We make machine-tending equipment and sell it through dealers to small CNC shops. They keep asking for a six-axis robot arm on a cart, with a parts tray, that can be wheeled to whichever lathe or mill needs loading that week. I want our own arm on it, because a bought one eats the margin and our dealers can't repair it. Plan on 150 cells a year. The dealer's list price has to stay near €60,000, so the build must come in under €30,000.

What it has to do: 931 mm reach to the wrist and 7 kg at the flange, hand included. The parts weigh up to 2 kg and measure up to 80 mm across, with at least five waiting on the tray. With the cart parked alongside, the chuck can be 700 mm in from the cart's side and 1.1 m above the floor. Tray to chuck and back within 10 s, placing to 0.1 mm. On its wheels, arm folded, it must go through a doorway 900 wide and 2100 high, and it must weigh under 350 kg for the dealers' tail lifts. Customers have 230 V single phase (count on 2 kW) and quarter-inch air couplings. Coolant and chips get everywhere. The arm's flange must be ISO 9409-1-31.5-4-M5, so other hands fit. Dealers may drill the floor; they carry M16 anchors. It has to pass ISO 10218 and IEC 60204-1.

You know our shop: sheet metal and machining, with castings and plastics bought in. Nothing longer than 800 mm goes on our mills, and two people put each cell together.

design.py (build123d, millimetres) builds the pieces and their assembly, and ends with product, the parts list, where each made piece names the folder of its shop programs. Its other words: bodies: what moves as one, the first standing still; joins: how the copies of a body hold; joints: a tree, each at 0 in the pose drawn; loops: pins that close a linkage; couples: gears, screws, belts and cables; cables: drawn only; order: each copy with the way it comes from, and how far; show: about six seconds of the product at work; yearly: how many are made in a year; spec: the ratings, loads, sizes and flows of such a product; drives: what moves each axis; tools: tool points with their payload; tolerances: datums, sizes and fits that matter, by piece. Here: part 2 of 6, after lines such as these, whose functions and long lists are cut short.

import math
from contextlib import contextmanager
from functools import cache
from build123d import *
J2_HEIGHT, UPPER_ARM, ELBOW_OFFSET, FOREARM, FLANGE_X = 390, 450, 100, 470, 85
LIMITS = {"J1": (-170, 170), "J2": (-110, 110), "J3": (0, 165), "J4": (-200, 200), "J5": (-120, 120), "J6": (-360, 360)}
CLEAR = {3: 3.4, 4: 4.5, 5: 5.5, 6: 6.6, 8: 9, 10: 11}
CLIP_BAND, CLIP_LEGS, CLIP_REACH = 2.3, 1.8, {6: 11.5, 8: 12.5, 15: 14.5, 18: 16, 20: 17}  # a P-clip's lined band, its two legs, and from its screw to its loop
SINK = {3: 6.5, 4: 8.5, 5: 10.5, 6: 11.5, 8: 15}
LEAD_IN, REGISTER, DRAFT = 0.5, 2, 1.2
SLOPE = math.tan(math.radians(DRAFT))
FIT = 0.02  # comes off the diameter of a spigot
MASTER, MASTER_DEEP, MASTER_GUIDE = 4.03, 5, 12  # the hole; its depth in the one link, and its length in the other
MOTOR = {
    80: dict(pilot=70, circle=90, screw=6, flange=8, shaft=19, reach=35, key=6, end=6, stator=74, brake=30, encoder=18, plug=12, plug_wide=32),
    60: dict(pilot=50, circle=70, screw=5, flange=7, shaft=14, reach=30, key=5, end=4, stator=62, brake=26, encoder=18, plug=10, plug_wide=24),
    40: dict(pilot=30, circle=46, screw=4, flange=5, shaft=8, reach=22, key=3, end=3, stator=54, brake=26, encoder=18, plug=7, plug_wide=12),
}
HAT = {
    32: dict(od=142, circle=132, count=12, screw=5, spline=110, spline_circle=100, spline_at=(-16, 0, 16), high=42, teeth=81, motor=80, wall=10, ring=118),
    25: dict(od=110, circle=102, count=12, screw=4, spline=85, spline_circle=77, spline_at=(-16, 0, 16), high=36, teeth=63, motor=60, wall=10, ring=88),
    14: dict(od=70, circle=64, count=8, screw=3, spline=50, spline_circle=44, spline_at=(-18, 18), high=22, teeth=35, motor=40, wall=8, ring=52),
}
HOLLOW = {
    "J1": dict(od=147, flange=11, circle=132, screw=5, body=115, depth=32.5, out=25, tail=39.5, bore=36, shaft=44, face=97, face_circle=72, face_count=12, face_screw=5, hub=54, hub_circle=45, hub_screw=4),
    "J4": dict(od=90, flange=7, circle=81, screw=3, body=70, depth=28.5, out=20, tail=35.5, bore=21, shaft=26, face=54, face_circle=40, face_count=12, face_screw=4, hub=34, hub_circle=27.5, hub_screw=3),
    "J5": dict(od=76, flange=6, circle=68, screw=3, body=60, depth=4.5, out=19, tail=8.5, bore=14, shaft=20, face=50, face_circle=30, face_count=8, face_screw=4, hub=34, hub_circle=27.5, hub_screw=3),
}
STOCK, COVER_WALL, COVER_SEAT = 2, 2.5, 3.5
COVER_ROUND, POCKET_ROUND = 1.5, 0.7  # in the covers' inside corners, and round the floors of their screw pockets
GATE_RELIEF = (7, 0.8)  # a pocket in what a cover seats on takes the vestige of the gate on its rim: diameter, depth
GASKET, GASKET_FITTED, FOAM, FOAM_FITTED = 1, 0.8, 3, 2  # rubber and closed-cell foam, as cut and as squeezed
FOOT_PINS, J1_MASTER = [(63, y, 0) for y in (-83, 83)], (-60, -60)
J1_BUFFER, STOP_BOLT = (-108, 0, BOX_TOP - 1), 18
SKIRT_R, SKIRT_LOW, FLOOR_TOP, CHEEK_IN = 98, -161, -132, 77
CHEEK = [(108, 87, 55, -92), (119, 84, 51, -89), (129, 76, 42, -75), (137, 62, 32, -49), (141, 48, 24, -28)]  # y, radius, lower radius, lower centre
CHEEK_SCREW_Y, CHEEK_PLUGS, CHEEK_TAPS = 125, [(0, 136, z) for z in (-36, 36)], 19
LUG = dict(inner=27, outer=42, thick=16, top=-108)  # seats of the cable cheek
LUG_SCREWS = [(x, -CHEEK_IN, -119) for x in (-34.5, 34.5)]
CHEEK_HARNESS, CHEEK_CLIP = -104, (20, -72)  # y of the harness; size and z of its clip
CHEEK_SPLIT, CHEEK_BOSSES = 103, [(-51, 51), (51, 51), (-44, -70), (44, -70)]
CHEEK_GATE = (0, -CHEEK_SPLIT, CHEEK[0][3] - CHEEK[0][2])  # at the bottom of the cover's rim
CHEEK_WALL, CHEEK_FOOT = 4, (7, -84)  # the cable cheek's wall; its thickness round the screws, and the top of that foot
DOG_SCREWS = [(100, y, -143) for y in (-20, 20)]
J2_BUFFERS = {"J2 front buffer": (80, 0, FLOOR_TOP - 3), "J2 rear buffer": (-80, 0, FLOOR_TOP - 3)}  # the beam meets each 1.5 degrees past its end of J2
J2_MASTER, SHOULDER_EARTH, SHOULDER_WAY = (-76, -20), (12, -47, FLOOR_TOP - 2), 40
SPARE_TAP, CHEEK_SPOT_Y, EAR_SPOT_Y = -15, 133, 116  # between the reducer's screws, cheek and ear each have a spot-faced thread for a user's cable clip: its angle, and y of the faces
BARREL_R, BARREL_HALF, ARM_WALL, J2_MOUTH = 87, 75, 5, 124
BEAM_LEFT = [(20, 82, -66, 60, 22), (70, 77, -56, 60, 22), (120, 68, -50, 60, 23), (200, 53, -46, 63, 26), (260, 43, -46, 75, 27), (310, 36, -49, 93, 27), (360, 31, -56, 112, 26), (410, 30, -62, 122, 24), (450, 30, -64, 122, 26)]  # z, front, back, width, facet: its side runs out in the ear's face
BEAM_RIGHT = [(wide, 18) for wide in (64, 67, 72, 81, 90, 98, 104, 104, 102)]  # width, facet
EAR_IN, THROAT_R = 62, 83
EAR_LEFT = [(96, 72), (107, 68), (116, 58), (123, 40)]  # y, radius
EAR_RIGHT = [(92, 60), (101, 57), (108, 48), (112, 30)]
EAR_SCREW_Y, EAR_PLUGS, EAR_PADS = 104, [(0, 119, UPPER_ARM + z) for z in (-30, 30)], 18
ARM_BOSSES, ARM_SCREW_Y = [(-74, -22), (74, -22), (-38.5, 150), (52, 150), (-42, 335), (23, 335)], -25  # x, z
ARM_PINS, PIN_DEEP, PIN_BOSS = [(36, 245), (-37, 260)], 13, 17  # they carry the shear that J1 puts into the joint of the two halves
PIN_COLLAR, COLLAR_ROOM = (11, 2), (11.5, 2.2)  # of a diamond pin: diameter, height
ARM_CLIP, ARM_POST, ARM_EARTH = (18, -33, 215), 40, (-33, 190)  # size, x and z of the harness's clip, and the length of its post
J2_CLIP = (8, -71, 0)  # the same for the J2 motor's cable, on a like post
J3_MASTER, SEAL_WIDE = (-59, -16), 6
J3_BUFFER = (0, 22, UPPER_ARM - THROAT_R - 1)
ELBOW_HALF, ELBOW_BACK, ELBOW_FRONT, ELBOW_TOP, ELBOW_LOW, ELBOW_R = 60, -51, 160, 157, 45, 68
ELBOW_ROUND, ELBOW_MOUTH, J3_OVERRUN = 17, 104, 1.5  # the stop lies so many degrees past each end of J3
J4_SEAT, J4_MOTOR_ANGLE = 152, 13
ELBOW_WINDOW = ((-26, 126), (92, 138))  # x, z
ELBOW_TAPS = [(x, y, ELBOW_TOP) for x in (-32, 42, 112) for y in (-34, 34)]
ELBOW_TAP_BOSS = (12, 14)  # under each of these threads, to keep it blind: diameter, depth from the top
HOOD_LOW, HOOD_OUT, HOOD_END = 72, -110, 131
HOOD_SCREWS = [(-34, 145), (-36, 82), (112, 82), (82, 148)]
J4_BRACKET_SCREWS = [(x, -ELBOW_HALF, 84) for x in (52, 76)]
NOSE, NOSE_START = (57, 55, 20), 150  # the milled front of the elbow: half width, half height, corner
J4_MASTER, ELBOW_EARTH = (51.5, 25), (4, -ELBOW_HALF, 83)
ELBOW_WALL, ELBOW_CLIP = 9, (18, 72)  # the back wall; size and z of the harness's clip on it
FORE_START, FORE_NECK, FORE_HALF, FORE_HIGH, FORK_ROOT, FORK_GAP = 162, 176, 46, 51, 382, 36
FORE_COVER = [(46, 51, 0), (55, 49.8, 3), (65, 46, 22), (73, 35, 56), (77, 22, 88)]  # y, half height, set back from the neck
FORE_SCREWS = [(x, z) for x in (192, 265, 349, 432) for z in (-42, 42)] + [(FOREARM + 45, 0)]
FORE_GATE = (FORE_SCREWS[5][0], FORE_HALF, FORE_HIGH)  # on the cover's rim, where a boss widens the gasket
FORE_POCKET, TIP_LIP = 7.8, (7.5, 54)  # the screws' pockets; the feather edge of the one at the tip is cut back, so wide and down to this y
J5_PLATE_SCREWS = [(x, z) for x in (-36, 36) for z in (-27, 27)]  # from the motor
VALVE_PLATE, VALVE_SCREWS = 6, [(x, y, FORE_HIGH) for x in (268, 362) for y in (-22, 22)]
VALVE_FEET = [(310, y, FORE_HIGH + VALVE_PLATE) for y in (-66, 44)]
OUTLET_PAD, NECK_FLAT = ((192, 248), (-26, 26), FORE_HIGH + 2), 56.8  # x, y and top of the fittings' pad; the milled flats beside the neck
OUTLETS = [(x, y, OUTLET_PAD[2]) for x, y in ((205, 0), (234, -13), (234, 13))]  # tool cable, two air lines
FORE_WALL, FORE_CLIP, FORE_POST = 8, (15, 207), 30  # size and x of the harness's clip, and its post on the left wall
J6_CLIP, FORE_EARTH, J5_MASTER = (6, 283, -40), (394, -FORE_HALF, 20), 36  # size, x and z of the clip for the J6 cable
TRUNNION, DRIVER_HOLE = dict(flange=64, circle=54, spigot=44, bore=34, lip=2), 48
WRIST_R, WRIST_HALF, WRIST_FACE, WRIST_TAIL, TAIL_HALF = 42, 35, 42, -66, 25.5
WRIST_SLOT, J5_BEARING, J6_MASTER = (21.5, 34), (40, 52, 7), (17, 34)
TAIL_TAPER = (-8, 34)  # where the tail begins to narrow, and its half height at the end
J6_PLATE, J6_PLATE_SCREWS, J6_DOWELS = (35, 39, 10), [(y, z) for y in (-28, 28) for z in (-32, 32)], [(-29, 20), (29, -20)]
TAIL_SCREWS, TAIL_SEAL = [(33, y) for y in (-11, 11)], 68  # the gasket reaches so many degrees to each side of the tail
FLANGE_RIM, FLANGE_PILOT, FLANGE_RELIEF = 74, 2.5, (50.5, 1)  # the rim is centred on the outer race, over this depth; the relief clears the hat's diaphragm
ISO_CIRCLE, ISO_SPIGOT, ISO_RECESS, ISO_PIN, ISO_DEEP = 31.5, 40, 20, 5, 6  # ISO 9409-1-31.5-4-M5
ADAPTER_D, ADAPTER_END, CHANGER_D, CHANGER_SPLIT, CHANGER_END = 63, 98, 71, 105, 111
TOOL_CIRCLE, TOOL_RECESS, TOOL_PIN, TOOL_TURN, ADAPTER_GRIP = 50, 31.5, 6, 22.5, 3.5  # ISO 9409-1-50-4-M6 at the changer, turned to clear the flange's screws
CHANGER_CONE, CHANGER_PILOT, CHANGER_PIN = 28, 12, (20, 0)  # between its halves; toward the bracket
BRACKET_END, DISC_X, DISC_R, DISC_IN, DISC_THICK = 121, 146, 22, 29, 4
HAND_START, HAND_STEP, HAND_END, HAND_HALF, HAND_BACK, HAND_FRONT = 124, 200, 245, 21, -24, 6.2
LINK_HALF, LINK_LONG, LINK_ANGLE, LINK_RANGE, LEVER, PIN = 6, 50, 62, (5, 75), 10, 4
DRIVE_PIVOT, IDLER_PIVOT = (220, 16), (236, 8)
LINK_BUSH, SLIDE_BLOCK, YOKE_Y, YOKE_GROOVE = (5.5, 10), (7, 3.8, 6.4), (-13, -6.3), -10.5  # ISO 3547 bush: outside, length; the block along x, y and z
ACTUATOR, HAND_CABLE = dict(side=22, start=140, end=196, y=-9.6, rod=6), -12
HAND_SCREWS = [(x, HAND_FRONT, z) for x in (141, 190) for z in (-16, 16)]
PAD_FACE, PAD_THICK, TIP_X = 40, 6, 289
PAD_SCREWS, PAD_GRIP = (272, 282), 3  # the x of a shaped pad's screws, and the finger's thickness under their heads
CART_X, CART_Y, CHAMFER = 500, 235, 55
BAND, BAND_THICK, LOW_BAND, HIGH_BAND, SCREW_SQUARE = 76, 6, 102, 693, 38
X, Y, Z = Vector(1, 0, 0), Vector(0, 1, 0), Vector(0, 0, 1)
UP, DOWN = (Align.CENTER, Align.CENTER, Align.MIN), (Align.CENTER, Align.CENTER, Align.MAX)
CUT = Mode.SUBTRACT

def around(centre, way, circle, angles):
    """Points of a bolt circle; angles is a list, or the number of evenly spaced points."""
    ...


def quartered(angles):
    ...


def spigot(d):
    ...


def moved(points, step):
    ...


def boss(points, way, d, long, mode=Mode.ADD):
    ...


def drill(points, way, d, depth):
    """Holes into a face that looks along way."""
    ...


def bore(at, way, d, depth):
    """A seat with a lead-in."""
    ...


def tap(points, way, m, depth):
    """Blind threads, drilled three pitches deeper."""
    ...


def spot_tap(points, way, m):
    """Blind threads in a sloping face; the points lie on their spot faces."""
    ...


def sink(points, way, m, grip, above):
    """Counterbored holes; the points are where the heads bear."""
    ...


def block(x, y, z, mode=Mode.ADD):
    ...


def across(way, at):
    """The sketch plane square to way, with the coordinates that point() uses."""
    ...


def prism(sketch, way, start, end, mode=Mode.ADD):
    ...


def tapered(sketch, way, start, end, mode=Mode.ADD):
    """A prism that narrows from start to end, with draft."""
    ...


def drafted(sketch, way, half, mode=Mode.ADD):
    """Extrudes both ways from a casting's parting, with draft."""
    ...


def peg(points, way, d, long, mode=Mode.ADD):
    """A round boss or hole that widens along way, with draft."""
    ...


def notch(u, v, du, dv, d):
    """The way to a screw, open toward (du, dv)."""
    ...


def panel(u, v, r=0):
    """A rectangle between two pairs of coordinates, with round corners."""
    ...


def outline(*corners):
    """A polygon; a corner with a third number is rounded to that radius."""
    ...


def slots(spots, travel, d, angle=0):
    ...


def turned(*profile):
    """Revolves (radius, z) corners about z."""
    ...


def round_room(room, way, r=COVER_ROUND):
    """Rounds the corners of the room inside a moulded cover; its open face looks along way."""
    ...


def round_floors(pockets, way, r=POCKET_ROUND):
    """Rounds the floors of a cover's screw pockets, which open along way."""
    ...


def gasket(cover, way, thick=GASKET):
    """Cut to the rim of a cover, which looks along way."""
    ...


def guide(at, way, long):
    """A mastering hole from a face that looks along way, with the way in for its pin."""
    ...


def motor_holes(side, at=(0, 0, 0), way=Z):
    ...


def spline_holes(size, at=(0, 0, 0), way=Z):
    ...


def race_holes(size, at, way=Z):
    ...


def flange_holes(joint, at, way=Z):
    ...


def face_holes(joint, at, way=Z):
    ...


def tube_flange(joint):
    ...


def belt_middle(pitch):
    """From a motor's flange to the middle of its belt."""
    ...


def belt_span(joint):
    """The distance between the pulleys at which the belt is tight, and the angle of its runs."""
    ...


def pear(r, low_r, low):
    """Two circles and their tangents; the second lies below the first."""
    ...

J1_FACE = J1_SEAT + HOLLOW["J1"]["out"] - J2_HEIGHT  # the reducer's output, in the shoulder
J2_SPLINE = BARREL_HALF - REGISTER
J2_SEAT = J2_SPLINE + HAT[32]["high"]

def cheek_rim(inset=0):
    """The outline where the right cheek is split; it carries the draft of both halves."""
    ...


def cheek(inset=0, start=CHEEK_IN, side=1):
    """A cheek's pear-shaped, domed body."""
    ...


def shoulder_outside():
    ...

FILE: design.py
@cache
def shoulder_rooms():
    """The cores of the cheek and of the skirt."""
    with BuildPart() as pocket:
        prism(pear(CHEEK[0][1] - 7, CHEEK[0][2] - 7, CHEEK[0][3]), Y, 99, 110)
        prism(pear(CHEEK[0][1] - 7, CHEEK[0][2] - 7, CHEEK[0][3] + 9), Y, 85, 99)
        block((-90, 90), (80, 120), (-76, 90), CUT)
        block((-40, 40), (85, 104), (-80, -50))
        boss([(0, 40, 0)], Y, HAT[32]["od"] - 2 * STOCK, J2_SEAT - STOCK - 40)
        boss([(0, 40, 0)], Y, 104, 87)  # grease room
    with BuildPart() as skirt:
        boss([(0, 0, FLOOR_TOP - 10)], -Z, 2 * SKIRT_R - 14, 55)
        boss([(0, 0, FLOOR_TOP)], -Z, HOLLOW["J1"]["face"] + 14, FLOOR_TOP - J1_FACE + REGISTER + STOCK, CUT)
        block((78, 100), (-30, 30), (-152, -130), CUT)
        boss(J2_BUFFERS.values(), -Z, 24, 14, CUT)
        boss([(*J1_MASTER, FLOOR_TOP)], -Z, 15, FLOOR_TOP - SKIRT_LOW + STOCK + 2, CUT)
    return pocket.part, skirt.part


def make_shoulder():
    h = HOLLOW["J1"]
    with BuildPart() as p:
        add(shoulder_outside())
        add(list(shoulder_rooms()), mode=CUT)
        block((-110, 110), (-110, 110), (SKIRT_LOW - 10, SKIRT_LOW), CUT)
        boss([(0, 0, J1_FACE - REGISTER)], -Z, h["face"] + 20, 5, CUT)
        bore((0, 0, J1_FACE - REGISTER), -Z, h["face"], REGISTER)
        drill([(0, 0, J1_FACE)], -Z, tube_flange("J1"), REGISTER)
        drill([(0, 0, J1_FACE)], -Z, SHOULDER_WAY, 30)
        guide((*J1_MASTER, SKIRT_LOW), -Z, 20)
        sink(face_holes("J1", (0, 0, J1_FACE + 12)), Z, 5, 12, 8)
        block((-LUG["inner"], LUG["inner"]), (-90, -50), (FLOOR_TOP, -100), CUT)  # cable way
        prism(slots([(SHOULDER_EARTH[0], SHOULDER_EARTH[1] - 14)], 28, 13, 90), Z, SHOULDER_EARTH[2], FLOOR_TOP + 1, CUT)
        tap([SHOULDER_EARTH], Z, 5, 9)
        boss(J2_BUFFERS.values(), Z, 22, 4, CUT)
        drill(J2_BUFFERS.values(), Z, 10, 20)
        boss([(0, CHEEK_IN, 0)], -Y, 2 * BARREL_R + 6, 10, CUT)
        bore((0, CHEEK_IN, 0), -Y, HAT[32]["od"], J2_SEAT - CHEEK_IN)
        block((-50, 50), (-90, -CHEEK_IN), (FLOOR_TOP, -100), CUT)
        tap(LUG_SCREWS, -Y, 5, 10)
        sink(race_holes(32, (0, CHEEK_SCREW_Y, 0), Y), Y, 5, CHEEK_SCREW_Y - J2_SEAT, 20)
        guide((J2_MASTER[0], CHEEK_IN, J2_MASTER[1]), -Y, 50)
        spot_tap(around((0, CHEEK_SPOT_Y, 0), Y, HAT[32]["circle"], [SPARE_TAP]), Y, 4)
        block((-60, 60), (CHEEK[-1][0], 150), (-70, 60), CUT)
        boss(CHEEK_PLUGS, Y, 15, 10, CUT)
        drill(CHEEK_PLUGS, Y, 8, 10)
        tap([(x, CHEEK[-1][0], z) for x in (-CHEEK_TAPS, CHEEK_TAPS) for z in (-CHEEK_TAPS, CHEEK_TAPS)], Y, 4, 7)
        block((DOG_SCREWS[0][0], 110), (-40, 40), (-170, -120), CUT)
        tap(DOG_SCREWS, X, 6, 12)
    return p.part


def make_stop_dog():
    """Its nose meets the stop bolt on the base 1.5 degrees past each end of J1."""
    x, _, z = DOG_SCREWS[0]
    with BuildPart() as p:
        prism(outline((-29, z + 10, 3), (29, z + 10, 3), (29, z - 10, 3), (7, z - 10, 4), (7, z - 27, 2), (-7, z - 27, 2), (-7, z - 10, 4), (-29, z - 10, 3)), X, x, x + 6)
        drill(DOG_SCREWS, -X, CLEAR[6], 6)
    return p.part


CHEEK_LOW, DUCT_TOP = FLOOR_TOP + 1, -97.5
CHEEK_CLIP_AT = (CLIP_REACH[CHEEK_CLIP[0]], CHEEK_HARNESS + CHEEK_CLIP[0] / 2 + CLIP_BAND, CHEEK_CLIP[1])


def duct(inset, start, low):
    """From the cheek to over J1, where it ends in a round."""
    half = LUG["inner"] - 0.5 - inset + (-CHEEK_IN - start) * SLOPE
    with BuildPart() as p:
        tapered(panel((-half, half), (low, DUCT_TOP - inset + (-CHEEK_IN - start) * SLOPE)), Y, start, 30)
        with BuildPart(mode=Mode.INTERSECT):
            block((-40, 40), (start, -12), (-140, -90))
            boss([(0, -4, -140)], Z, 58 - 2 * inset, 50)
    return p.part


@cache
def cable_cheek_outside():
    lip = -SKIRT_R - 1  # below the floor, only a lip remains behind the skirt
    with BuildPart() as p:
        tapered(cheek_rim(), Y, -CHEEK_SPLIT - STOCK, STOCK - CHEEK_IN)
        prism(outline((lip, -170), (lip, CHEEK_LOW), (0, CHEEK_LOW - lip * SLOPE), (0, -170)), X, -90, 90, CUT)
        add(duct(0, -CHEEK_IN, CHEEK_LOW + (-CHEEK_IN - lip) * SLOPE))
    return p.part


@cache
def cable_cheek_room(start=-CHEEK_SPLIT - 20):
    floor, (foot, foot_top) = -CHEEK_IN - CHEEK_WALL, CHEEK_FOOT
    with BuildPart() as p:
        tapered(cheek_rim(CHEEK_WALL - 0.4) & panel((-90, 90), (CHEEK_LOW + CHEEK_WALL - 0.4, 90)), Y, start, floor)
        block((-90, 90), (-CHEEK_IN - foot, floor), (CHEEK_LOW, foot_top), CUT)
        add(duct(CHEEK_WALL, start, CHEEK_LOW - 2))
        peg(upright(CHEEK_BOSSES, -CHEEK_SPLIT - STOCK), Y, 11, CHEEK_SPLIT - CHEEK_IN, CUT)
        peg([CHEEK_CLIP_AT], Y, 10, -CHEEK_IN - CHEEK_CLIP_AT[1], CUT)
        boss([(0, floor, 0)], Y, J2_MOUTH, 25)
    return p.part


def make_cable_cheek():
    """The inner half of the right cheek, with the duct from J1. It is cast, to stand the push of the J2 face seal, which runs on its milled face."""
    with BuildPart() as p:
        add(cable_cheek_outside())
        add(cable_cheek_room(), mode=CUT)
        block((-90, 90), (-CHEEK_SPLIT - 5, -CHEEK_SPLIT), (-160, 90), CUT)
        with BuildPart(mode=CUT):
            block((-90, 90), (-CHEEK_IN, 5 - CHEEK_IN), (-160, 90))
            add(duct(0, -CHEEK_IN, -160), mode=CUT)
        drill(LUG_SCREWS, Y, CLEAR[5], CHEEK_FOOT[0])
        tap(upright(CHEEK_BOSSES, -CHEEK_SPLIT), -Y, 4, 10)
        tap([CHEEK_CLIP_AT], -Y, 4, 7.5)
        prism(slots([(CHEEK_GATE[0], CHEEK_GATE[2] - 2)], 4, GATE_RELIEF[0], 90), Y, -CHEEK_SPLIT, GATE_RELIEF[1] - CHEEK_SPLIT, CUT)
    return p.part


@cache
def cheek_cover_room():
    with BuildPart() as p:
        add(cheek(3, CHEEK_SPLIT, -1))
        peg([(x, -CHEEK_SPLIT, z) for x, z in CHEEK_BOSSES], -Y, 13.5, 50, CUT)
        round_room(p, Y, POCKET_ROUND)  # only the bosses' roots
    return p.part


def make_cheek_cover():
    seats = [(x, -CHEEK_SPLIT - COVER_SEAT, z) for x, z in CHEEK_BOSSES]
    with BuildPart() as p:
        add(cheek(0, CHEEK_SPLIT, -1))
        add(cheek_cover_room(), mode=CUT)
        with BuildPart(mode=CUT) as pockets:
            peg(seats, -Y, SINK[4], 45)
            round_floors(pockets, -Y)
        drill(seats, -Y, CLEAR[4], COVER_SEAT)
    return p.part


# ==== Upper arm and J3

J3_SPLINE = ELBOW_HALF - REGISTER
J3_SEAT = J3_SPLINE + HAT[25]["high"]
J3_AT = Vector(0, 0, UPPER_ARM)
EAR_LAND = 2 * EAR_RIGHT[0][1]  # the seat of the J3 face seal, milled like that of J2's


@cache
def beam(side, inset=0, start=0):
    """One half of the waisted beam, faceted at its corners."""
    sections = []
    for (z, front, back, *left), right in zip(BEAM_LEFT, BEAM_RIGHT):
        wide, facet = left if side > 0 else right
        f, b, w, c, r = front - inset, back + inset, wide - inset, facet - 0.6 * inset, 13 - inset
        lean = (w - c - start) * SLOPE
        corners = [(f + lean, start), (f, w - c, r), (f - 1.25 * c, w, r), (b + c, w, r), (b, w - 1.1 * c, r), (b - lean, start)]
        sections.append(Plane.XY.offset(z) * outline(*[(x, side * y, *r) for x, y, *r in corners]))
    with BuildPart() as p:
        loft(sections)
    return p.part


@cache
def ear(side, inset=0, start=EAR_IN):
    """The domed end of the upper arm, round J3."""
    rows = [(r - inset, side * (y - inset * k / 3)) for k, (y, r) in enumerate(EAR_LEFT if side > 0 else EAR_RIGHT)]
    with BuildPart() as p:
        with BuildSketch(Plane.XY.offset(UPPER_ARM)):
            with BuildLine():
                Spline(*rows, tangents=[(-SLOPE, side), (-1, 0.25 * side)])
                Polyline(rows[-1], (0, rows[-1][1]), (0, side * start), (rows[0][0] + (abs(rows[0][1]) - start) * SLOPE, side * start), rows[0])
            make_face()
        revolve(axis=Axis(J3_AT, Y))
    return p.part


@cache
def upper_arm_outside():
    with BuildPart() as p:
        add(beam(1, 0, -STOCK))
        boss([J3_AT + Y * (EAR_IN - STOCK)], -Y, 2 * THROAT_R, 80, CUT)
        peg([(0, BARREL_HALF + STOCK, 0)], -Y, 2 * BARREL_R - 1, BARREL_HALF + 2 * STOCK)
        add(ear(1, 0, EAR_IN - STOCK))
        top = EAR_LEFT[-1][0]
        for side in (-1, 1):
            tapered(slots([(side * EAR_PADS, UPPER_ARM)], 30, 10.5, 90), Y, top - 2, top + 4)  # a pad for a user's bracket
            tapered(panel((side * 38, side * 59 + 4 * (side < 0)), (60, 90), 4), Y, -STOCK, BARREL_HALF - 6)  # a lug beside the barrel
    return p.part


@cache
def upper_arm_room():
    seat_y = J2_SPLINE - HAT[32]["wall"]
    with BuildPart() as p:
        add(beam(1, ARM_WALL, -30))
        boss([J3_AT + Y * (EAR_IN + ARM_WALL)], -Y, 2 * (THROAT_R + ARM_WALL), 120, CUT)
        boss([J3_AT], Y, HAT[25]["od"] + 16, 130, CUT)
        boss([(0, -30, 0)], Y, 2 * (BARREL_R - ARM_WALL), 30 + seat_y + 5)
        boss([(0, seat_y - STOCK, 0)], Y, 120, 20, CUT)  # pad for the motor
        boss([(0, 0, 0)], Y, MOTOR[80]["pilot"] - 2 * STOCK, 105)
        boss(upright(ARM_BOSSES, -STOCK), Y, 18, 26, CUT)
        boss(upright(ARM_PINS, -STOCK), Y, 19, PIN_BOSS + STOCK, CUT)
        boss([(J2_MASTER[0], seat_y + 6, J2_MASTER[1])], -Y, 14, 5, CUT)
        prism(slots([(x - 5, z) for x, z in (ARM_CLIP[1:], J2_CLIP[1:], ARM_EARTH)], 10, 14), Y, -STOCK, 18, CUT)
        boss([J3_BUFFER], -Z, 22, 13, CUT)
    return p.part


@cache
def ear_room():
    """With the throat in which the elbow turns."""
    with BuildPart() as p:
        boss([J3_AT + Y * (EAR_IN - STOCK)], -Y, 2 * THROAT_R, 90)
        boss([J3_BUFFER], Z, STOP_BOLT + 3, 3)
        boss([J3_AT + Y * 30], Y, HAT[25]["od"] - 2 * STOCK, J3_SEAT - STOCK - 30)
        boss([J3_AT + Y * 30], Y, 78, 79)  # grease room
    return p.part


def hat_seat(size, face):
    """A hat unit's register in a wall that looks along y, with its motor's pilot and threads."""
    h = HAT[size]
    m, at = MOTOR[h["motor"]], (0, face - REGISTER, 0)
    bore((0, face, 0), Y, h["spline"], REGISTER)
    drill([at], Y, m["pilot"], h["wall"])
    drill(spline_holes(size, at, Y), Y, CLEAR[h["screw"]], h["wall"])
    drill(motor_holes(h["motor"], at, Y), Y, m["screw"], h["wall"])


def make_upper_arm():
    with BuildPart() as p:
        add(upper_arm_outside())
        add([upper_arm_room(), ear_room()], mode=CUT)
        block((-100, 100), (-10, 0), (-100, 400), CUT)
        boss([(0, J2_SPLINE - HAT[32]["wall"], 0)], -Y, 124, 4, CUT)
        boss([(0, BARREL_HALF, 0)], Y, 2 * BARREL_R + 4, 4, CUT)
        hat_seat(32, BARREL_HALF)
        drill(upright([J2_MASTER], BARREL_HALF), Y, MASTER, MASTER_DEEP)
        tap(upright(ARM_BOSSES, 0), -Y, 6, 17)
        drill(upright(ARM_PINS, 0), -Y, 8 - FIT, PIN_DEEP)
        tap(upright([ARM_CLIP[1:], J2_CLIP[1:]], 0), -Y, 4, 11)
        tap(upright([ARM_EARTH], 0), -Y, 5, 9)
        boss([J3_AT + Y * EAR_IN], -Y, 2 * EAR_LEFT[0][1] + 4, 4, CUT)
        bore(J3_AT + Y * EAR_IN, -Y, HAT[25]["od"], J3_SEAT - EAR_IN)
        sink(race_holes(25, J3_AT + Y * EAR_SCREW_Y, Y), Y, 4, EAR_SCREW_Y - J3_SEAT, 25)
        guide(J3_AT + (J3_MASTER[0], EAR_IN, J3_MASTER[1]), -Y, 55)
        spot_tap(around(J3_AT + Y * EAR_SPOT_Y, Y, HAT[25]["circle"] + 6, [SPARE_TAP]), Y, 4)
        boss(EAR_PLUGS, Y, 11.5, 10, CUT)
        drill(EAR_PLUGS, Y, 6, 11)
        tap([(x, EAR_LEFT[-1][0] + 4, UPPER_ARM + z) for x in (-EAR_PADS, EAR_PADS) for z in (-14, 14)], Y, 4, 7)
        drill([J3_BUFFER], Z, 10, 13)
    return p.part


@cache
def arm_cover_outside():
    with BuildPart() as p:
        add(beam(-1, 0, -STOCK))
        boss([J3_AT - Y * EAR_IN], Y, 2 * THROAT_R, 80, CUT)
        peg([(0, -BARREL_HALF - STOCK, 0)], Y, 2 * BARREL_R - 1, BARREL_HALF + 2 * STOCK)
        add(ear(-1))
        boss([J3_AT - Y * EAR_IN], Y, EAR_LAND, STOCK)
    return p.part


@cache
def arm_cover_room():
    wall = ARM_WALL - 0.5
    with BuildPart() as p:
        add(beam(-1, wall, -30))
        boss([J3_AT - Y * (EAR_IN + wall)], Y, 2 * (THROAT_R + wall), 120, CUT)
        block((-80, 80), (-130, 0), (UPPER_ARM - 8, UPPER_ARM + 1), CUT)
        boss([(0, 30, 0)], -Y, 2 * (BARREL_R - wall) - 1, 30 + BARREL_HALF - wall)
        add(ear(-1, wall, EAR_IN + wall + 0.2))
        boss(upright(ARM_BOSSES, STOCK), -Y, 19, 130, CUT)
        boss(upright(ARM_PINS, STOCK), -Y, 19, PIN_BOSS + STOCK, CUT)
        boss([(0, 0, 0)], -Y, J2_MOUTH, BARREL_HALF + 20)
        boss([J3_AT - Y * EAR_IN], Y, 2 * THROAT_R, 92)
        boss([J3_AT - Y * EAR_IN], Y, EAR_LAND, STOCK, CUT)
        boss([J3_AT - Y * (EAR_IN + 10)], Y, ELBOW_MOUTH, 40)
    return p.part


def make_upper_arm_cover():
    """The right half of the upper arm: it carries the cables from J2 to J3."""
    with BuildPart() as p:
        add(arm_cover_outside())
        add(arm_cover_room(), mode=CUT)
        block((-100, 100), (0, 10), (-100, 400), CUT)
        boss([(0, -BARREL_HALF, 0)], -Y, 2 * BARREL_R + 4, 4, CUT)
        boss([J3_AT - Y * EAR_IN], Y, EAR_LAND + 4, 4, CUT)
        sink(upright(ARM_BOSSES, ARM_SCREW_Y), -Y, 6, -ARM_SCREW_Y, 100)
        drill(upright(ARM_PINS, 0), Y, 8.03, PIN_DEEP)
        drill(upright(ARM_PINS[1:], 0), Y, *COLLAR_ROOM)
    return p.part


def make_face_seal(mouth):
    """Closes the running gap round a cable mouth; its PTFE skin slides on the next link."""
    return make_ring(mouth + 2, mouth + 2 + 2 * SEAL_WIDE, FOAM)


# ==== Elbow and J4

J4_INPUT = J4_SEAT - HOLLOW["J4"]["tail"]
J4_FACE = J4_SEAT + HOLLOW["J4"]["out"]
BELT_OFFSET = 5.8  # from a small reducer's input end to the middle of its belt
J4_MOTOR = Vector(J4_INPUT - BELT_OFFSET - belt_middle(3), -belt_span("J4")[0] * math.cos(math.radians(J4_MOTOR_ANGLE)), ELBOW_OFFSET + belt_span("J4")[0] * math.sin(math.radians(J4_MOTOR_ANGLE)))
J4_AT = Vector(0, 0, ELBOW_OFFSET)
ELBOW_BLEND = (ELBOW_BACK + ELBOW_ROUND + 2, ELBOW_HALF - ELBOW_ROUND - 4, ELBOW_TOP - ELBOW_ROUND - 1.5)
ELBOW_CLIP_AT = (ELBOW_BACK + ELBOW_WALL, CLIP_REACH[ELBOW_CLIP[0]], ELBOW_CLIP[1])


def belly(inset):
    """The barrel on J3, and the web from it up to the box."""
    with BuildSketch() as s:
        Circle(ELBOW_R - inset)
        add(outline((0, 0), (40, inset - 34), (84 - inset, 20 + inset / 2, 40), (126 - 2 * inset, ELBOW_LOW + 4 + inset), (0, 70)))
    return s.sketch


@cache
def elbow_outside():
    front, top = ELBOW_FRONT + STOCK + 1.5, ELBOW_TOP + 0.5
    with BuildPart() as p:
        drafted(outline((ELBOW_BACK, 30), (60, ELBOW_LOW - 1), (front, ELBOW_LOW - 1), (front, top), (ELBOW_BACK, top, ELBOW_ROUND + 2)), Y, ELBOW_HALF + STOCK)
        with BuildPart(mode=Mode.INTERSECT):  # round along the left side
            prism(outline((-80, 0), (ELBOW_HALF - 2, 0), (ELBOW_HALF - 2, top + 0.5, ELBOW_ROUND + 2), (-80, top + 0.5)), X, -80, 200)
        with BuildPart(mode=Mode.INTERSECT):
            prism(outline((200, -80), (200, ELBOW_HALF - 1.9), (ELBOW_BACK - 0.5, ELBOW_HALF - 1.9, ELBOW_ROUND), (ELBOW_BACK - 0.5, -80)), Z, 0, 200)
        with BuildPart(mode=Mode.INTERSECT):  # the corners run down to the forearm's section
            revolve(Plane.XY.offset(ELBOW_OFFSET) * outline((-80, 0), (-80, 120), (100, 120), (130, 84), (front, 70), (front, 0)), Axis(J4_AT, X))
        with BuildPart(mode=CUT):  # a ball blend where the three rounds meet
            block((ELBOW_BACK - 5, ELBOW_BLEND[0]), (ELBOW_BLEND[1], 70), (ELBOW_BLEND[2], top + 5))
            with Locations(ELBOW_BLEND):
                Sphere(ELBOW_ROUND + 3, mode=CUT)
        drafted(belly(-1), Y, ELBOW_HALF - 2.5)
        for side, limit in zip((-1, 1), LIMITS["J3"]):  # the lugs that meet the stop bolt
            drafted(Rot(Z=limit + side * J3_OVERRUN - 180) * outline((50, side * STOP_BOLT / 2), (THROAT_R - 3, side * STOP_BOLT / 2, 2), (THROAT_R - 7, side * 24, 4), (50, side * 30)), Y, 34)
        for side in (-1, 1):
            peg([(0, side * (ELBOW_HALF + STOCK), 0)], Y * -side, 2 * ELBOW_R - 3, ELBOW_HALF + STOCK)
    return p.part


@cache
def elbow_room():
    seat_y, right = J3_SPLINE - HAT[25]["wall"], 6 - ELBOW_HALF
    with BuildPart() as p:
        prism(panel((right, ELBOW_HALF - 7), (ELBOW_LOW + 5.5, ELBOW_TOP - 6), 13), X, ELBOW_BACK + ELBOW_WALL, J4_SEAT - 12)
        prism(belly(6), Y, right + 1, ELBOW_HALF - 8)
        block((ELBOW_BACK + ELBOW_WALL, 60), (right + 1, ELBOW_HALF - 8), (30, 80))
        boss([(0, seat_y - STOCK, 0)], Y, 94, 20, CUT)  # pad for the motor
        boss([(0, 0, 0)], Y, MOTOR[60]["pilot"] - 2 * STOCK, 90)
        boss([(0, 0, 0)], -Y, ELBOW_MOUTH, 95)
        prism(panel(*ELBOW_WINDOW, 8), Y, -95, 0)
        boss([J4_AT + X * 100], X, HOLLOW["J4"]["body"] - 2 * STOCK, 95)
        boss(ELBOW_TAPS, -Z, *ELBOW_TAP_BOSS, CUT)
    return p.part

def make_elbow():
    with BuildPart() as p:
        add(elbow_outside())
        add(elbow_room(), mode=CUT)
        block((-100, ELBOW_FRONT), (-ELBOW_HALF, ELBOW_HALF), (-100, 200), Mode.INTERSECT)
        boss([(0, J3_SPLINE - HAT[25]["wall"], 0)], -Y, 98, 4, CUT)
        hat_seat(25, ELBOW_HALF)
        drill(upright([J3_MASTER], ELBOW_HALF), Y, MASTER, MASTER_DEEP)
        prism(Pos(Y=ELBOW_OFFSET) * (panel((-70, 70), (-70, 70)) - panel((-NOSE[0], NOSE[0]), (-NOSE[1], NOSE[1]), NOSE[2])), X, NOSE_START, ELBOW_FRONT, CUT)
        drill([J4_AT + (ELBOW_FRONT, *J4_MASTER)], X, MASTER, MASTER_DEEP)
        drill([ELBOW_EARTH], -Y, 5, 8)
        drill([ELBOW_CLIP_AT], X, 4, ELBOW_WALL + 1)
        drill([J4_AT + X * ELBOW_FRONT], X, HOLLOW["J4"]["od"] + 4, ELBOW_FRONT - J4_SEAT)
        bore(J4_AT + X * J4_SEAT, X, HOLLOW["J4"]["body"], 14)
        tap(flange_holes("J4", J4_AT + X * J4_SEAT, X), X, 3, 7)
        drill([(x, -ELBOW_HALF, z) for x, z in HOOD_SCREWS[1:3]] + J4_BRACKET_SCREWS, -Y, 4, 7)
        drill([(x, -ELBOW_HALF, z) for x, z in HOOD_SCREWS[::3]], -Y, 4, 16)
        tap(moved(ELBOW_TAPS, Z), Z, 4, 9)
    return p.part


def hood(inset):
    top = ELBOW_TOP - 0.7
    return outline((ELBOW_BACK + 1.3 + inset, HOOD_LOW + inset, 8 - inset), (HOOD_END - inset, HOOD_LOW + inset, 8 - inset), (HOOD_END - inset, 140 - inset / 2, 8 - inset),
                   (100 - inset / 4, top - inset, 12 - inset), (ELBOW_BACK + 1.3 + inset, top - inset, 18 - inset))


def hood_notches(d):
    return [notch(x, z, -(x < 0), math.copysign(1, z - ELBOW_OFFSET), d) for x, z in HOOD_SCREWS]


@cache
def elbow_cover_room():
    with BuildPart() as p:
        tapered(hood(COVER_WALL), Y, -ELBOW_HALF, HOOD_OUT + COVER_WALL)
        for channel in hood_notches(15.5):
            tapered(channel, Y, HOOD_OUT, 1 - ELBOW_HALF, CUT)
        round_room(p, Y)
    return p.part


@cache
def make_elbow_cover():
    with BuildPart() as p:
        tapered(hood(0), Y, -ELBOW_HALF, HOOD_OUT)
        fillet(p.faces().sort_by(Axis.Y)[0].edges(), 3.5)
        add(elbow_cover_room(), mode=CUT)
        with BuildPart(mode=CUT) as pockets:
            for channel in hood_notches(10.5):
                tapered(channel, Y, HOOD_OUT - 1, -ELBOW_HALF - COVER_SEAT)
            round_floors(pockets, -Y)
        drill([(x, -ELBOW_HALF, z) for x, z in HOOD_SCREWS], Y, CLEAR[4], COVER_SEAT)
    return p.part


def make_elbow_gasket():
    return gasket(make_elbow_cover(), Y)


def make_j4_motor_bracket():
    x, y, z = J4_MOTOR
    with BuildPart() as p:
        block((44, x + 3.5), (-ELBOW_HALF - 4, -ELBOW_HALF), (78, z + 21))
        block((x, x + 3.5), (y - 21, -ELBOW_HALF), (z - 22, z + 21))
        prism(slots([(y, z)], 2, MOTOR[40]["pilot"] + 0.2), X, x, x + 4, CUT)  # the slots tighten the belt
        prism(slots([(h.Y, h.Z) for h in motor_holes(40, J4_MOTOR, X)[::2]], 2, CLEAR[4]), X, x, x + 4, CUT)
        drill(J4_BRACKET_SCREWS, Y, CLEAR[4], 4)
    return p.part


# ==== Forearm and J5

J5_AT = Vector(FOREARM, 0, 0)
J5_MOTOR = Vector(FOREARM - belt_span("J5")[0], FORE_HALF, 0)
J5_FACE = WRIST_HALF - REGISTER
J5_INPUT = J5_FACE + HOLLOW["J5"]["out"] + HOLLOW["J5"]["tail"]
FORE_POST_AT = (FORE_CLIP[1], FORE_HALF - FORE_WALL, -CLIP_REACH[FORE_CLIP[0]])


def fore_side(start, high):
    """The forearm from the side: straight, and round about J5."""
    with BuildSketch() as s:
        with BuildLine():
            Polyline((FOREARM, high), (start, high), (start, -high), (FOREARM, -high))
            ThreePointArc((FOREARM, -high), (FOREARM + high, 0), (FOREARM, high))
        make_face()
    return s.sketch


@cache
def forearm_outside():
    out, gap, tip, root = FORE_HALF + STOCK + 1, FORK_GAP - STOCK - 1, FOREARM + 70, FORK_ROOT + STOCK + 2
    with BuildPart() as neck:
        drafted(panel((FORE_START - STOCK - 1, FORE_NECK), (-57.5, 57.5)), Z, 56)
        prism(panel((-57.6, 57.6), (-55, 55), 16), X, 150, 180, Mode.INTERSECT)
    with BuildPart() as p:
        drafted(outline((170, -out), (tip, -out), (tip, -gap), (root, -gap, 8), (root, gap, 8), (tip, gap), (tip, out), (170, out)), Z, 56)
        prism(fore_side(FORE_NECK - 3, FORE_HIGH), Y, -60, 60, Mode.INTERSECT)
        add(neck.part)
        tapered(panel(*OUTLET_PAD[:2], 6), Z, FORE_HIGH - 1, OUTLET_PAD[2])
    return p.part


def fork_core():
    with BuildPart() as p:
        boss([J5_AT - Y * 75], Y, TRUNNION["spigot"] - 2 * STOCK, 150)
        boss([J5_AT], Y, HOLLOW["J5"]["body"] - 2 * STOCK, 75)
    return p.part


@cache
def forearm_room():
    with BuildPart() as p:
        prism(panel((J4_FACE + 10, FORK_ROOT - 6), (4.5 - FORE_HIGH, FORE_HIGH - 5.5), 4), Y, FORE_WALL - FORE_HALF, FORE_HALF - FORE_WALL)
        fillet(p.edges().filter_by(Plane.XZ), 2.5)
        prism(panel((200, FORK_ROOT - 12), (-34, 34), 10), Y, -75, 0)
        prism(panel((218, 274), (-34, 34), 10), Y, 0, 75)
        prism(panel((J5_MOTOR.X - 31, J5_MOTOR.X + 25), (-23, 23), 4), Y, 0, 75)
        boss([(FORK_ROOT - 10, 0, 0)], X, DRIVER_HOLE, 35)
    return p.part


def make_forearm():
    h = HOLLOW["J4"]
    with BuildPart() as p:
        add(forearm_outside())
        add([forearm_room(), fork_core()], mode=CUT)
        for side in (-1, 1):
            block((FORE_NECK, 600), (side * FORE_HALF, side * 60), (-60, 60), CUT)
            block((150, FORE_NECK), (side * NECK_FLAT, side * 60), (-60, 60), CUT)
        prism(panel((FORK_ROOT + 1, 600), (-FORK_GAP, FORK_GAP), 10.5), Z, -60, 60, CUT)
        block((150, FORE_START), (-60, 60), (-60, 60), CUT)
        drill([(FORE_START, 0, 0)], -X, h["od"] + 4, J4_FACE - REGISTER - FORE_START)
        bore((J4_FACE - REGISTER, 0, 0), -X, h["face"], REGISTER)
        drill([(J4_FACE, 0, 0)], -X, tube_flange("J4"), REGISTER)
        drill([(J4_FACE, 0, 0)], -X, h["bore"], 11)
        drill(face_holes("J4", (J4_FACE, 0, 0), X), -X, CLEAR[4], 11)
        bore(J5_AT + Y * FORE_HALF, Y, HOLLOW["J5"]["body"], 11)
        drill(flange_holes("J5", J5_AT + Y * FORE_HALF, Y), Y, 3, 11)
        bore(J5_AT - Y * FORE_HALF, -Y, TRUNNION["spigot"], 11)
        drill(trunnion_holes(J5_AT - Y * FORE_HALF, Y), -Y, 4, 11)
        for side in (-1, 1):
            drill([(x, side * FORE_HALF, z) for x, z in FORE_SCREWS], Y * side, 4, 11)
        drill([J5_MOTOR + (x, 0, z) for x, z in J5_PLATE_SCREWS], Y, 4, 9)
        drill([FORE_POST_AT], -Y, 4, FORE_WALL)
        drill(upright([J6_CLIP[1:]], -FORE_HALF), -Y, 4, 11)
        drill([FORE_EARTH], -Y, 5, 11)
        drill([(FORE_START, *J4_MASTER)], -X, MASTER, FORE_NECK - FORE_START)
        drill([J5_AT + (J5_MASTER, -FORE_HALF, 0)], -Y, MASTER, 11)
        drill(VALVE_SCREWS, Z, 4, 7)
        drill(OUTLETS, Z, 12, 9)
    return p.part


def fore_dome(inset):
    rows = [(y - (1 if k == 0 else k / 4) * inset, high - inset, back + inset) for k, (y, high, back) in enumerate(FORE_COVER)]
    return [across(Y, y) * fore_side(FORE_NECK + 0.3 + back, high) for y, high, back in rows]


@cache
def forearm_cover_room():
    with BuildPart() as p:
        loft(fore_dome(COVER_WALL))
        for x, z in FORE_SCREWS:  # a boss for each screw, joined to the wall
            tapered(notch(x, z, z == 0, z and math.copysign(1, z), 13.5), Y, FORE_COVER[-1][0], FORE_HALF - 5, CUT)
        round_room(p, -Y)
    return p.part


def make_forearm_cover():
    seats = [(x, FORE_HALF + COVER_SEAT, z) for x, z in FORE_SCREWS]
    with BuildPart() as p:
        loft(fore_dome(0))
        add(forearm_cover_room(), mode=CUT)
        with BuildPart(mode=CUT) as pockets:
            peg(seats, Y, FORE_POCKET, 30)
            round_floors(pockets, Y, POCKET_ROUND / 2)
        tip, (wide, land) = FORE_SCREWS[-1][0], TIP_LIP
        tapered(panel((tip, tip + 15), (-wide / 2, wide / 2), 1), Y, FORE_COVER[-1][0], land, CUT)
        drill(seats, Y, CLEAR[4], COVER_SEAT)
    return p.part


def make_forearm_gasket():
    start = FORE_NECK + 0.3
    inside = fore_side(start + 3, FORE_HIGH - 3) - [notch(x, z, z == 0, z and math.copysign(1, z), 12) for x, z in FORE_SCREWS]
    with BuildPart() as p:
        prism(fore_side(start, FORE_HIGH) - inside, Y, FORE_HALF - GASKET, FORE_HALF)
        drill(upright(FORE_SCREWS, FORE_HALF), Y, CLEAR[4], GASKET)
        drill([FORE_GATE], Y, GATE_RELIEF[0], GASKET)
    return p.part


def make_j5_motor_plate():
    with BuildPart() as p:
        prism(panel((-44, 44), (-33, 33), 4), Y, 0, 3)
        drill([(0, 0, 0)], -Y, MOTOR[40]["pilot"] + 0.2, 3)
        drill(motor_holes(40, (0, 0, 0), Y)[::2], -Y, CLEAR[4], 3)
        prism(slots(J5_PLATE_SCREWS, 3, CLEAR[4]), Y, 0, 3, CUT)  # to tighten the belt
    return p.part


def trunnion_holes(at, way):
    return around(at, way, TRUNNION["circle"], quartered([45]))


def make_trunnion():
    """Hollow, with rounded lips, for the wrist's cable; its flange seats on z = 0. The bearing floats on it, since the reducer locates the wrist."""
    t, shoulder = TRUNNION, FORE_HALF - WRIST_HALF - 0.4
    r, seat_r, end = (t["spigot"] - FIT) / 2, (J5_BEARING[0] - FIT) / 2, FORE_HALF - WRIST_HALF + J5_BEARING[2]
    with BuildPart() as p:
        turned((t["bore"] / 2, -4, t["lip"]), (t["flange"] / 2, -4), (t["flange"] / 2, 0), (r, 0), (r, shoulder - LEAD_IN), (r - LEAD_IN, shoulder), (seat_r, shoulder), (seat_r, end - LEAD_IN), (seat_r - LEAD_IN, end), (t["bore"] / 2, end, t["lip"]))
        drill(trunnion_holes((0, 0, 0), Z), Z, CLEAR[4], 4)
    return p.part


def make_ring(inner, outer, high):
    with BuildPart() as p:
        turned((inner / 2, 0), (outer / 2, 0), (outer / 2, high), (inner / 2, high))
    return p.part


# ==== Wrist and J6

J6_SPLINE = WRIST_FACE + J6_PLATE[2] - REGISTER
J6_SEAT = J6_SPLINE + HAT[14]["high"]
J5_SCREW_Y, TAIL_WINDOW = WRIST_SLOT[0] + 4.5, math.degrees(math.asin(WRIST_SLOT[1] / WRIST_R))


def wrist_side(r, end):
    with BuildSketch() as s:
        Circle(r)
        add(panel((0, end), (-r, r)))
    return s.sketch


def make_wrist_housing():
    y, z = WRIST_SLOT
    with BuildPart() as p:
        prism(wrist_side(WRIST_R, WRIST_FACE), Y, -WRIST_HALF, WRIST_HALF)
        prism(panel((-y, y), (-z, z), 6.5), X, -WRIST_R, WRIST_FACE, CUT)
        bore((0, WRIST_HALF, 0), Y, HOLLOW["J5"]["face"], REGISTER)
        sink(face_holes("J5", (0, J5_SCREW_Y, 0), Y), -Y, 4, J5_FACE - J5_SCREW_Y, 6)
        bore((0, -WRIST_HALF, 0), -Y, J5_BEARING[1] - FIT, J5_BEARING[2])  # a press fit
        drill([(0, -WRIST_HALF, 0)], -Y, J5_BEARING[1] - 4, 15)
        tap([(WRIST_FACE, y, z) for y, z in J6_PLATE_SCREWS], X, 4, 11)
        drill([(WRIST_FACE, y, z) for y, z in J6_DOWELS], X, 3.98, 8)
        for side in (-1, 1):
            drill([(x, y, side * WRIST_R) for x, y in TAIL_SCREWS], Z * side, 3, 9)
        drill([(J5_MASTER, -WRIST_HALF, 0)], -Y, MASTER, MASTER_DEEP)
    return p.part


def wrist_tail(inset, front):
    (x, end), top, back = TAIL_TAPER, WRIST_R + 3 - inset, WRIST_TAIL + inset
    return outline((front, -top), (front, top), (x, top, 30), (back, end - inset, 10 - inset), (back, inset - end, 10 - inset), (x, -top, 30))


def tail_sector(angle):
    return outline((0, 0), *[swung((0, 0), 3 * WRIST_R, 180 + k * angle) for k in (-1, 0, 1)])


def tail_seal(thick):
    """The gasket's place on the housing's round back, seen from the side."""
    with BuildSketch() as s:
        Circle(WRIST_R + thick)
        Circle(WRIST_R, mode=CUT)
        add(tail_sector(TAIL_SEAL), mode=Mode.INTERSECT)
    return s.sketch


def make_wrist_cover():
    """Its screws hold it forward, against its gasket."""
    y, z = WRIST_SLOT
    with BuildPart() as p:
        prism(wrist_tail(0, WRIST_FACE - 0.5), Y, -TAIL_HALF, TAIL_HALF)
        prism(wrist_side(WRIST_R, WRIST_FACE) + tail_seal(FOAM_FITTED), Y, -30, 30, CUT)
        prism(wrist_tail(3.2, 10) & panel((WRIST_TAIL, 0), (-z, z)), Y, -y, y, CUT)
        drill([(x, y, WRIST_R + 3) for x, y in TAIL_SCREWS], Z, CLEAR[3], 2 * WRIST_R + 6)
    return p.part


def make_wrist_gasket():
    """A frame round the motor's room."""
    with BuildPart() as p:
        prism(tail_seal(FOAM), Y, -TAIL_HALF, TAIL_HALF)
        prism(tail_sector(TAIL_WINDOW), Y, -WRIST_SLOT[0], WRIST_SLOT[0], CUT)
    return p.part


def make_j6_motor_plate():
    y, z, thick = J6_PLATE
    front = WRIST_FACE + thick
    with BuildPart() as p:
        prism(panel((-y, y), (-z, z), 5), X, WRIST_FACE, front)
        bore((front, 0, 0), X, HAT[14]["spline"], REGISTER)
        drill([(front, 0, 0)], X, MOTOR[40]["pilot"], thick)
        sink(spline_holes(14, (WRIST_FACE + 3.5, 0, 0), X), -X, 3, thick, 4)
        drill(motor_holes(40, (front, 0, 0), X)[1::2], X, 4, thick)
        drill([(front, y, z) for y, z in J6_PLATE_SCREWS], X, CLEAR[4], thick)
        drill([(front, y, z) for y, z in J6_DOWELS], X, 4.03, thick)
        drill([(front, *J6_MASTER)], X, MASTER, MASTER_DEEP)  # a gauge pins it to the flange's pin hole
    return p.part


def iso_holes(at, way=Z):
    return around(at, way, ISO_CIRCLE, quartered([45]))


def iso_pin(at, way=Z):
    return around(at, way, ISO_CIRCLE, [0])


def make_tool_flange():
    """ISO 9409-1-31.5-4-M5; it seats on the J6 unit's outer race at z = 0."""
    top, r, nose = FLANGE_X - J6_SEAT, FLANGE_RIM / 2, spigot(ISO_SPIGOT) / 2
    with BuildPart() as p:
        turned((0, -FLANGE_PILOT), (r, -FLANGE_PILOT), (r, top - ISO_DEEP), (nose, top - ISO_DEEP), (nose, top - LEAD_IN), (nose - LEAD_IN, top), (0, top))
        bore((0, 0, -FLANGE_PILOT), -Z, HAT[14]["od"], FLANGE_PILOT)
        drill([(0, 0, 0)], -Z, *FLANGE_RELIEF)
        bore((0, 0, top), Z, ISO_RECESS, ISO_DEEP)
        tap(iso_holes((0, 0, top)), Z, 5, 7.8)
        drill(iso_pin((0, 0, top)), Z, ISO_PIN, 8)
        drill(race_holes(14, (0, 0, 0)), -Z, CLEAR[3], top)
    return p.part


# ==== Gripper

def changer_holes(at, way=Z):
    return around(at, way, TOOL_CIRCLE, quartered([TOOL_TURN]))


def changer_pin(at, way=Z):
    return around(at, way, TOOL_CIRCLE, [TOOL_TURN + 45])


def bracket_holes(at, way=Z):
    return around(at, way, 61, [-25, 25, 155, 205])


def make_tool_adapter():
    """From the arm's flange, at z = 0, to the quick changer."""
    top, r = ADAPTER_END - FLANGE_X, ADAPTER_D / 2
    with BuildPart() as p:
        turned((0, -2.5), (r, -2.5), (r, top - LEAD_IN), (r - LEAD_IN, top), (0, top))
        bore((0, 0, -2.5), -Z, ISO_SPIGOT, 2.5)
        bore((0, 0, top), Z, TOOL_RECESS, ISO_DEEP)
        sink(iso_holes((0, 0, ADAPTER_GRIP)), Z, 5, ADAPTER_GRIP, top)
        drill(iso_pin((0, 0, 0)), -Z, ISO_PIN + 0.03, 5.5)
        drill(changer_pin((0, 0, top)), Z, TOOL_PIN + 0.01, 7)
        drill(changer_holes((0, 0, top)), Z, 6, top + 3)
    return p.part


def make_changer_robot_half():
    """Its button frees the tool half; the latch and the contacts between the two are not drawn."""
    top, r = CHANGER_SPLIT - ADAPTER_END, CHANGER_D / 2
    with BuildPart() as p:
        turned((0, 0), (r - 1, 0), (r, 1), (r, top - 0.5), (r - 0.5, top), (0, top))
        boss([(0, 0, 0)], -Z, spigot(TOOL_RECESS), 4)
        boss(changer_pin((0, 0, 0)), -Z, spigot(TOOL_PIN), 5)
        block((-9, 9), (r - 4, r + 6), (1, top - 0.5))  # release button
        bore((0, 0, top), Z, CHANGER_CONE, 4.5)
        sink(changer_holes((0, 0, 3.5)), Z, 6, 3.5, top)
        drill([(*CHANGER_PIN, top)], Z, 4.03, 4)
    return p.part


def make_changer_tool_half():
    top, r = CHANGER_END - CHANGER_SPLIT, CHANGER_D / 2
    with BuildPart() as p:
        turned((0, 0), (r - 0.5, 0), (r, 0.5), (r, top), (0, top))
        boss([(0, 0, 0)], -Z, spigot(CHANGER_CONE), 4)
        boss([(0, 0, top)], Z, spigot(CHANGER_PILOT), 3)
        boss([(*CHANGER_PIN, -3.5)], Z, 4, top + 8)
        drill(bracket_holes((0, 0, top)), Z, 4, top)
    return p.part


TILT_SCREWS, TILT_PINS = [(DISC_X + x, 0) for x in (-11, 11)], [(DISC_X - 4, -14), (DISC_X + 11, -9)]


def make_gripper_bracket():
    with BuildPart() as p:
        boss([(CHANGER_END, 0, 0)], X, CHANGER_D, BRACKET_END - CHANGER_END)
        for side in (-1, 1):
            prism(Pos(DISC_X) * Rot(Z=180) * wrist_side(19, DISC_X - BRACKET_END), Z, side * HAND_HALF, side * DISC_IN)
        sink(bracket_holes((CHANGER_END + 5, 0, 0), X), X, 4, 5, 6)
        drill([(x, y, DISC_IN) for x, y in TILT_SCREWS], Z, CLEAR[4], 2 * DISC_IN)
        drill(level(TILT_PINS, DISC_IN), Z, 4.03, DISC_IN - HAND_HALF)
        for spot, d in (((HAND_CABLE, 0), 6.5), ((0, 0), CHANGER_PILOT), (CHANGER_PIN, 4.03)):
            drill([(CHANGER_END, *spot)], -X, d, BRACKET_END - CHANGER_END)
    return p.part


def make_tilt_cap():
    with BuildPart() as p:
        Cylinder(DISC_R, DISC_THICK, align=UP)
        drill([(x - DISC_X, y, 0) for x, y in TILT_SCREWS], -Z, CLEAR[4], DISC_THICK)
    return p.part


def swung(pivot, long, angle):
    return pivot[0] + long * math.cos(math.radians(angle)), pivot[1] + long * math.sin(math.radians(angle))


LEVER_ANGLE = -90 - sum(LINK_RANGE) / 2  # square to the yoke's travel at half stroke
LEVER_PIN = swung(DRIVE_PIVOT, LEVER, LINK_ANGLE + LEVER_ANGLE)
KNUCKLES = [swung(pivot, LINK_LONG, LINK_ANGLE) for pivot in (DRIVE_PIVOT, IDLER_PIVOT)]
HAND_PIVOTS = [(x, side * z) for x, z in (DRIVE_PIVOT, IDLER_PIVOT) for side in (-1, 1)]
ACTUATOR_SCREWS = [(x, HAND_BACK, 0) for x in (150, 186)]
YOKE_BACK, YOKE_WAY = LEVER_PIN[0] - 14.5, SLIDE_BLOCK[0] + 0.06


def hand_side(top=4):
    return outline((HAND_START, -HAND_HALF, top), (HAND_END, -HAND_HALF, 13), (HAND_END, HAND_HALF, 13), (HAND_START, HAND_HALF, top))


def make_gripper_body():
    a = ACTUATOR
    half = a["side"] / 2 + 0.2
    with BuildPart() as p:
        prism(hand_side(), Y, HAND_BACK, HAND_FRONT)
        block((HAND_STEP + 4, 250), (HAND_BACK, -17), (-30, 30), CUT)
        block((208, 250), (-HAND_FRONT, 10), (-30, 30), CUT)
        prism(panel((a["start"] - 4, HAND_STEP), (-half, half), 3.5), Y, a["y"] - a["side"] / 2, 10, CUT)
        prism(panel((190, 232.5), (-half, half), 2.5), Y, -13.4, 10, CUT)
        drill([(x, -HAND_FRONT, z) for x, z in HAND_PIVOTS], Y, PIN - FIT, 12)
        tap(HAND_SCREWS, Y, 3, 9)
        drill(ACTUATOR_SCREWS, -Y, CLEAR[3], 4)
        drill([(HAND_START, HAND_CABLE, 0)], -X, 6.5, 13)
        drill(level(TILT_PINS, HAND_HALF), Z, PIN - FIT, HAND_HALF - half)
        for side in (-1, 1):
            tap([(*TILT_SCREWS[0], side * HAND_HALF)], Z * side, 4, 9)
            drill([(*TILT_SCREWS[1], side * HAND_HALF)], Z * side, 4, HAND_HALF)
    return p.part


def make_gripper_cover():
    with BuildPart() as p:
        prism(hand_side(13), Y, HAND_FRONT, HAND_FRONT + 6)
        sink(moved(HAND_SCREWS, Y * 2.5), Y, 3, 3, 4)
        drill([(x, HAND_FRONT, z) for x, z in HAND_PIVOTS], -Y, PIN + 0.03, 6)
    return p.part


def make_link(drives):
    """A side of a finger's parallelogram, along x from its pivot; the driving one has a lever for the yoke."""
    pin = swung((0, 0), LEVER, LEVER_ANGLE)
    with BuildPart() as p:
        with BuildSketch(Plane.XZ) as s:
            add(slots([(LINK_LONG / 2, 0)], LINK_LONG, 9 if drives else 8.5))
            if drives:
                add(slots([(pin[0] / 2, pin[1] / 2)], LEVER, 7.6, LEVER_ANGLE))
                fillet(s.vertices().sort_by_distance((2, -5, 0))[0], 3.5)
        extrude(amount=LINK_HALF, both=True)
        drill([(x, LINK_HALF, 0) for x in (0, LINK_LONG)], Y, LINK_BUSH[0], 2 * LINK_HALF)
        if drives:
            drill([(pin[0], LINK_HALF, pin[1])], Y, PIN - FIT, 2 * LINK_HALF)
    return p.part


def make_finger():
    (ax, az), (bx, bz) = KNUCKLES
    inner = PAD_FACE + PAD_THICK
    with BuildPart() as p:
        prism(outline((ax - 8, az - 3, 4), (ax - 3, az + 8, 5), (bx + 9, bz + 1, 8), (TIP_X - 1, inner + 4, 1.5), (TIP_X - 1, inner), (bx - 5, inner, 3)), Y, -10, 10)
        block((220, bx + 6), (-HAND_FRONT, HAND_FRONT), (30, 80), CUT)
        sink([(x, 0, inner + PAD_GRIP) for x in PAD_SCREWS], Z, 3, PAD_GRIP, 8)  # for a shaped pad, in place of the glued one
        drill([(x, 10, z) for x, z in KNUCKLES], Y, PIN - FIT, 20)
    return p.part


def make_finger_pad():
    with BuildPart() as p:
        prism(outline((TIP_X - 25, -10, 2), (TIP_X, -10, 8), (TIP_X, 10, 8), (TIP_X - 25, 10, 2)), Z, PAD_FACE, PAD_FACE + PAD_THICK)
    return p.part


def make_yoke(stock=0):
    """Hardened; its ground groove takes the slide blocks of both levers."""
    x, half = LEVER_PIN[0], YOKE_WAY / 2 - stock
    with BuildPart() as p:
        prism(panel((YOKE_BACK, x + 6), (-11, 11), 2), Y, *YOKE_Y)
        block((x - half, x + half), (YOKE_GROOVE, 0), (-12, 12), CUT)
        tap([(YOKE_BACK, ACTUATOR["y"], 0)], -X, 4, 7)
    return p.part


def make_slide_block():
    """It turns on a lever's pin, and bears on the yoke with its whole flank."""
    wide, thick, long = SLIDE_BLOCK
    with BuildPart() as p:
        prism(panel((-wide / 2, wide / 2), (-long / 2, long / 2), 0.5), Y, 0, thick)
        drill([(0, thick, 0)], Y, PIN + 0.03, thick)
    return p.part


def make_actuator_case():
    a = ACTUATOR
    half = a["side"] / 2
    with BuildPart() as p:
        prism(panel((a["y"] - half, a["y"] + half), (-half, half), 2), X, a["start"], a["end"])
        drill([(a["end"], a["y"], 0)], X, a["rod"] + 0.06, 42)
        drill([(x, a["y"] - half, z) for x, _, z in ACTUATOR_SCREWS], -Y, 3, 6)
    return p.part


def make_actuator_rod():
    with BuildPart() as p:
        boss([(YOKE_BACK, ACTUATOR["y"], 0)], -X, ACTUATOR["rod"], 44)
        boss([(YOKE_BACK, ACTUATOR["y"], 0)], X, 4, 6)
    return p.part


# ==== Valve block on the forearm

VALVE_Z = VALVE_FEET[0][2]


def make_valve_plate():
    with BuildPart() as p:
        prism(panel((260, 372), (-72, 51), 5), Z, FORE_HIGH, VALVE_Z)
        for x, y in (((286, 344), (-24, 32)), ((268, 298), (-62, -34)), ((322, 362), (-62, -34))):  # windows under the valves
            prism(panel(x, y, 6), Z, FORE_HIGH, VALVE_Z, CUT)
        drill(VALVE_SCREWS, -Z, CLEAR[4], VALVE_PLATE)
        drill(VALVE_FEET, Z, 4, VALVE_PLATE)
    return p.part


def make_valve_manifold():
    with BuildPart() as p:
        block((290, 330), (-71, 0), (VALVE_Z, VALVE_Z + 5))
        prism(panel((280, 342), (22, 50), 2), Z, VALVE_Z, 91)  # end block
        block((280, 346), (-28, 22), (VALVE_Z, 78))
        for y in (-25, -10, 5):  # valves
            prism(outline((280, 78), (348, 78), (348, 104), (338, 112), (280, 112)), Y, y, y + 14)
        sink([Vector(VALVE_FEET[0]) + Z * 5, Vector(VALVE_FEET[1]) + Z * 5], Z, 4, 5, 40)
    return p.part


def make_valve_node():
    with BuildPart() as p:
        prism(outline((284, VALVE_Z + 5), (354, VALVE_Z + 5), (354, 122, 3), (292, 122, 3), (284, 112)), Y, -60, -28)
    return p.part


def make_valve_window():
    with BuildPart() as p:
        prism(outline((354, 68), (356, 68), (356, 124), (340, 124), (340, 122), (354, 122)), Y, -54, -35)
    return p.part


def make_valve_plugs():
    with BuildPart() as p:
        block((254, 280), (-25, 19), (84, 110))
        boss([(254, y, 98) for y in (-18, -3, 12)], -X, 11, 12)
    return p.part


# ==== Frame of the cart

INNER_X, INNER_Y = CART_X - BAND_THICK, CART_Y - BAND_THICK
MITRE = BAND_THICK * math.tan(math.radians(22.5))
SIDE_HALF, END_HALF, CORNER_HALF = CART_X - CHAMFER - MITRE, CART_Y - CHAMFER - MITRE, CHAMFER / math.sqrt(2) - MITRE  # of the bands' inner faces
FLOOR_Z, DECK_Z = LOW_BAND + BAND, HIGH_BAND + BAND
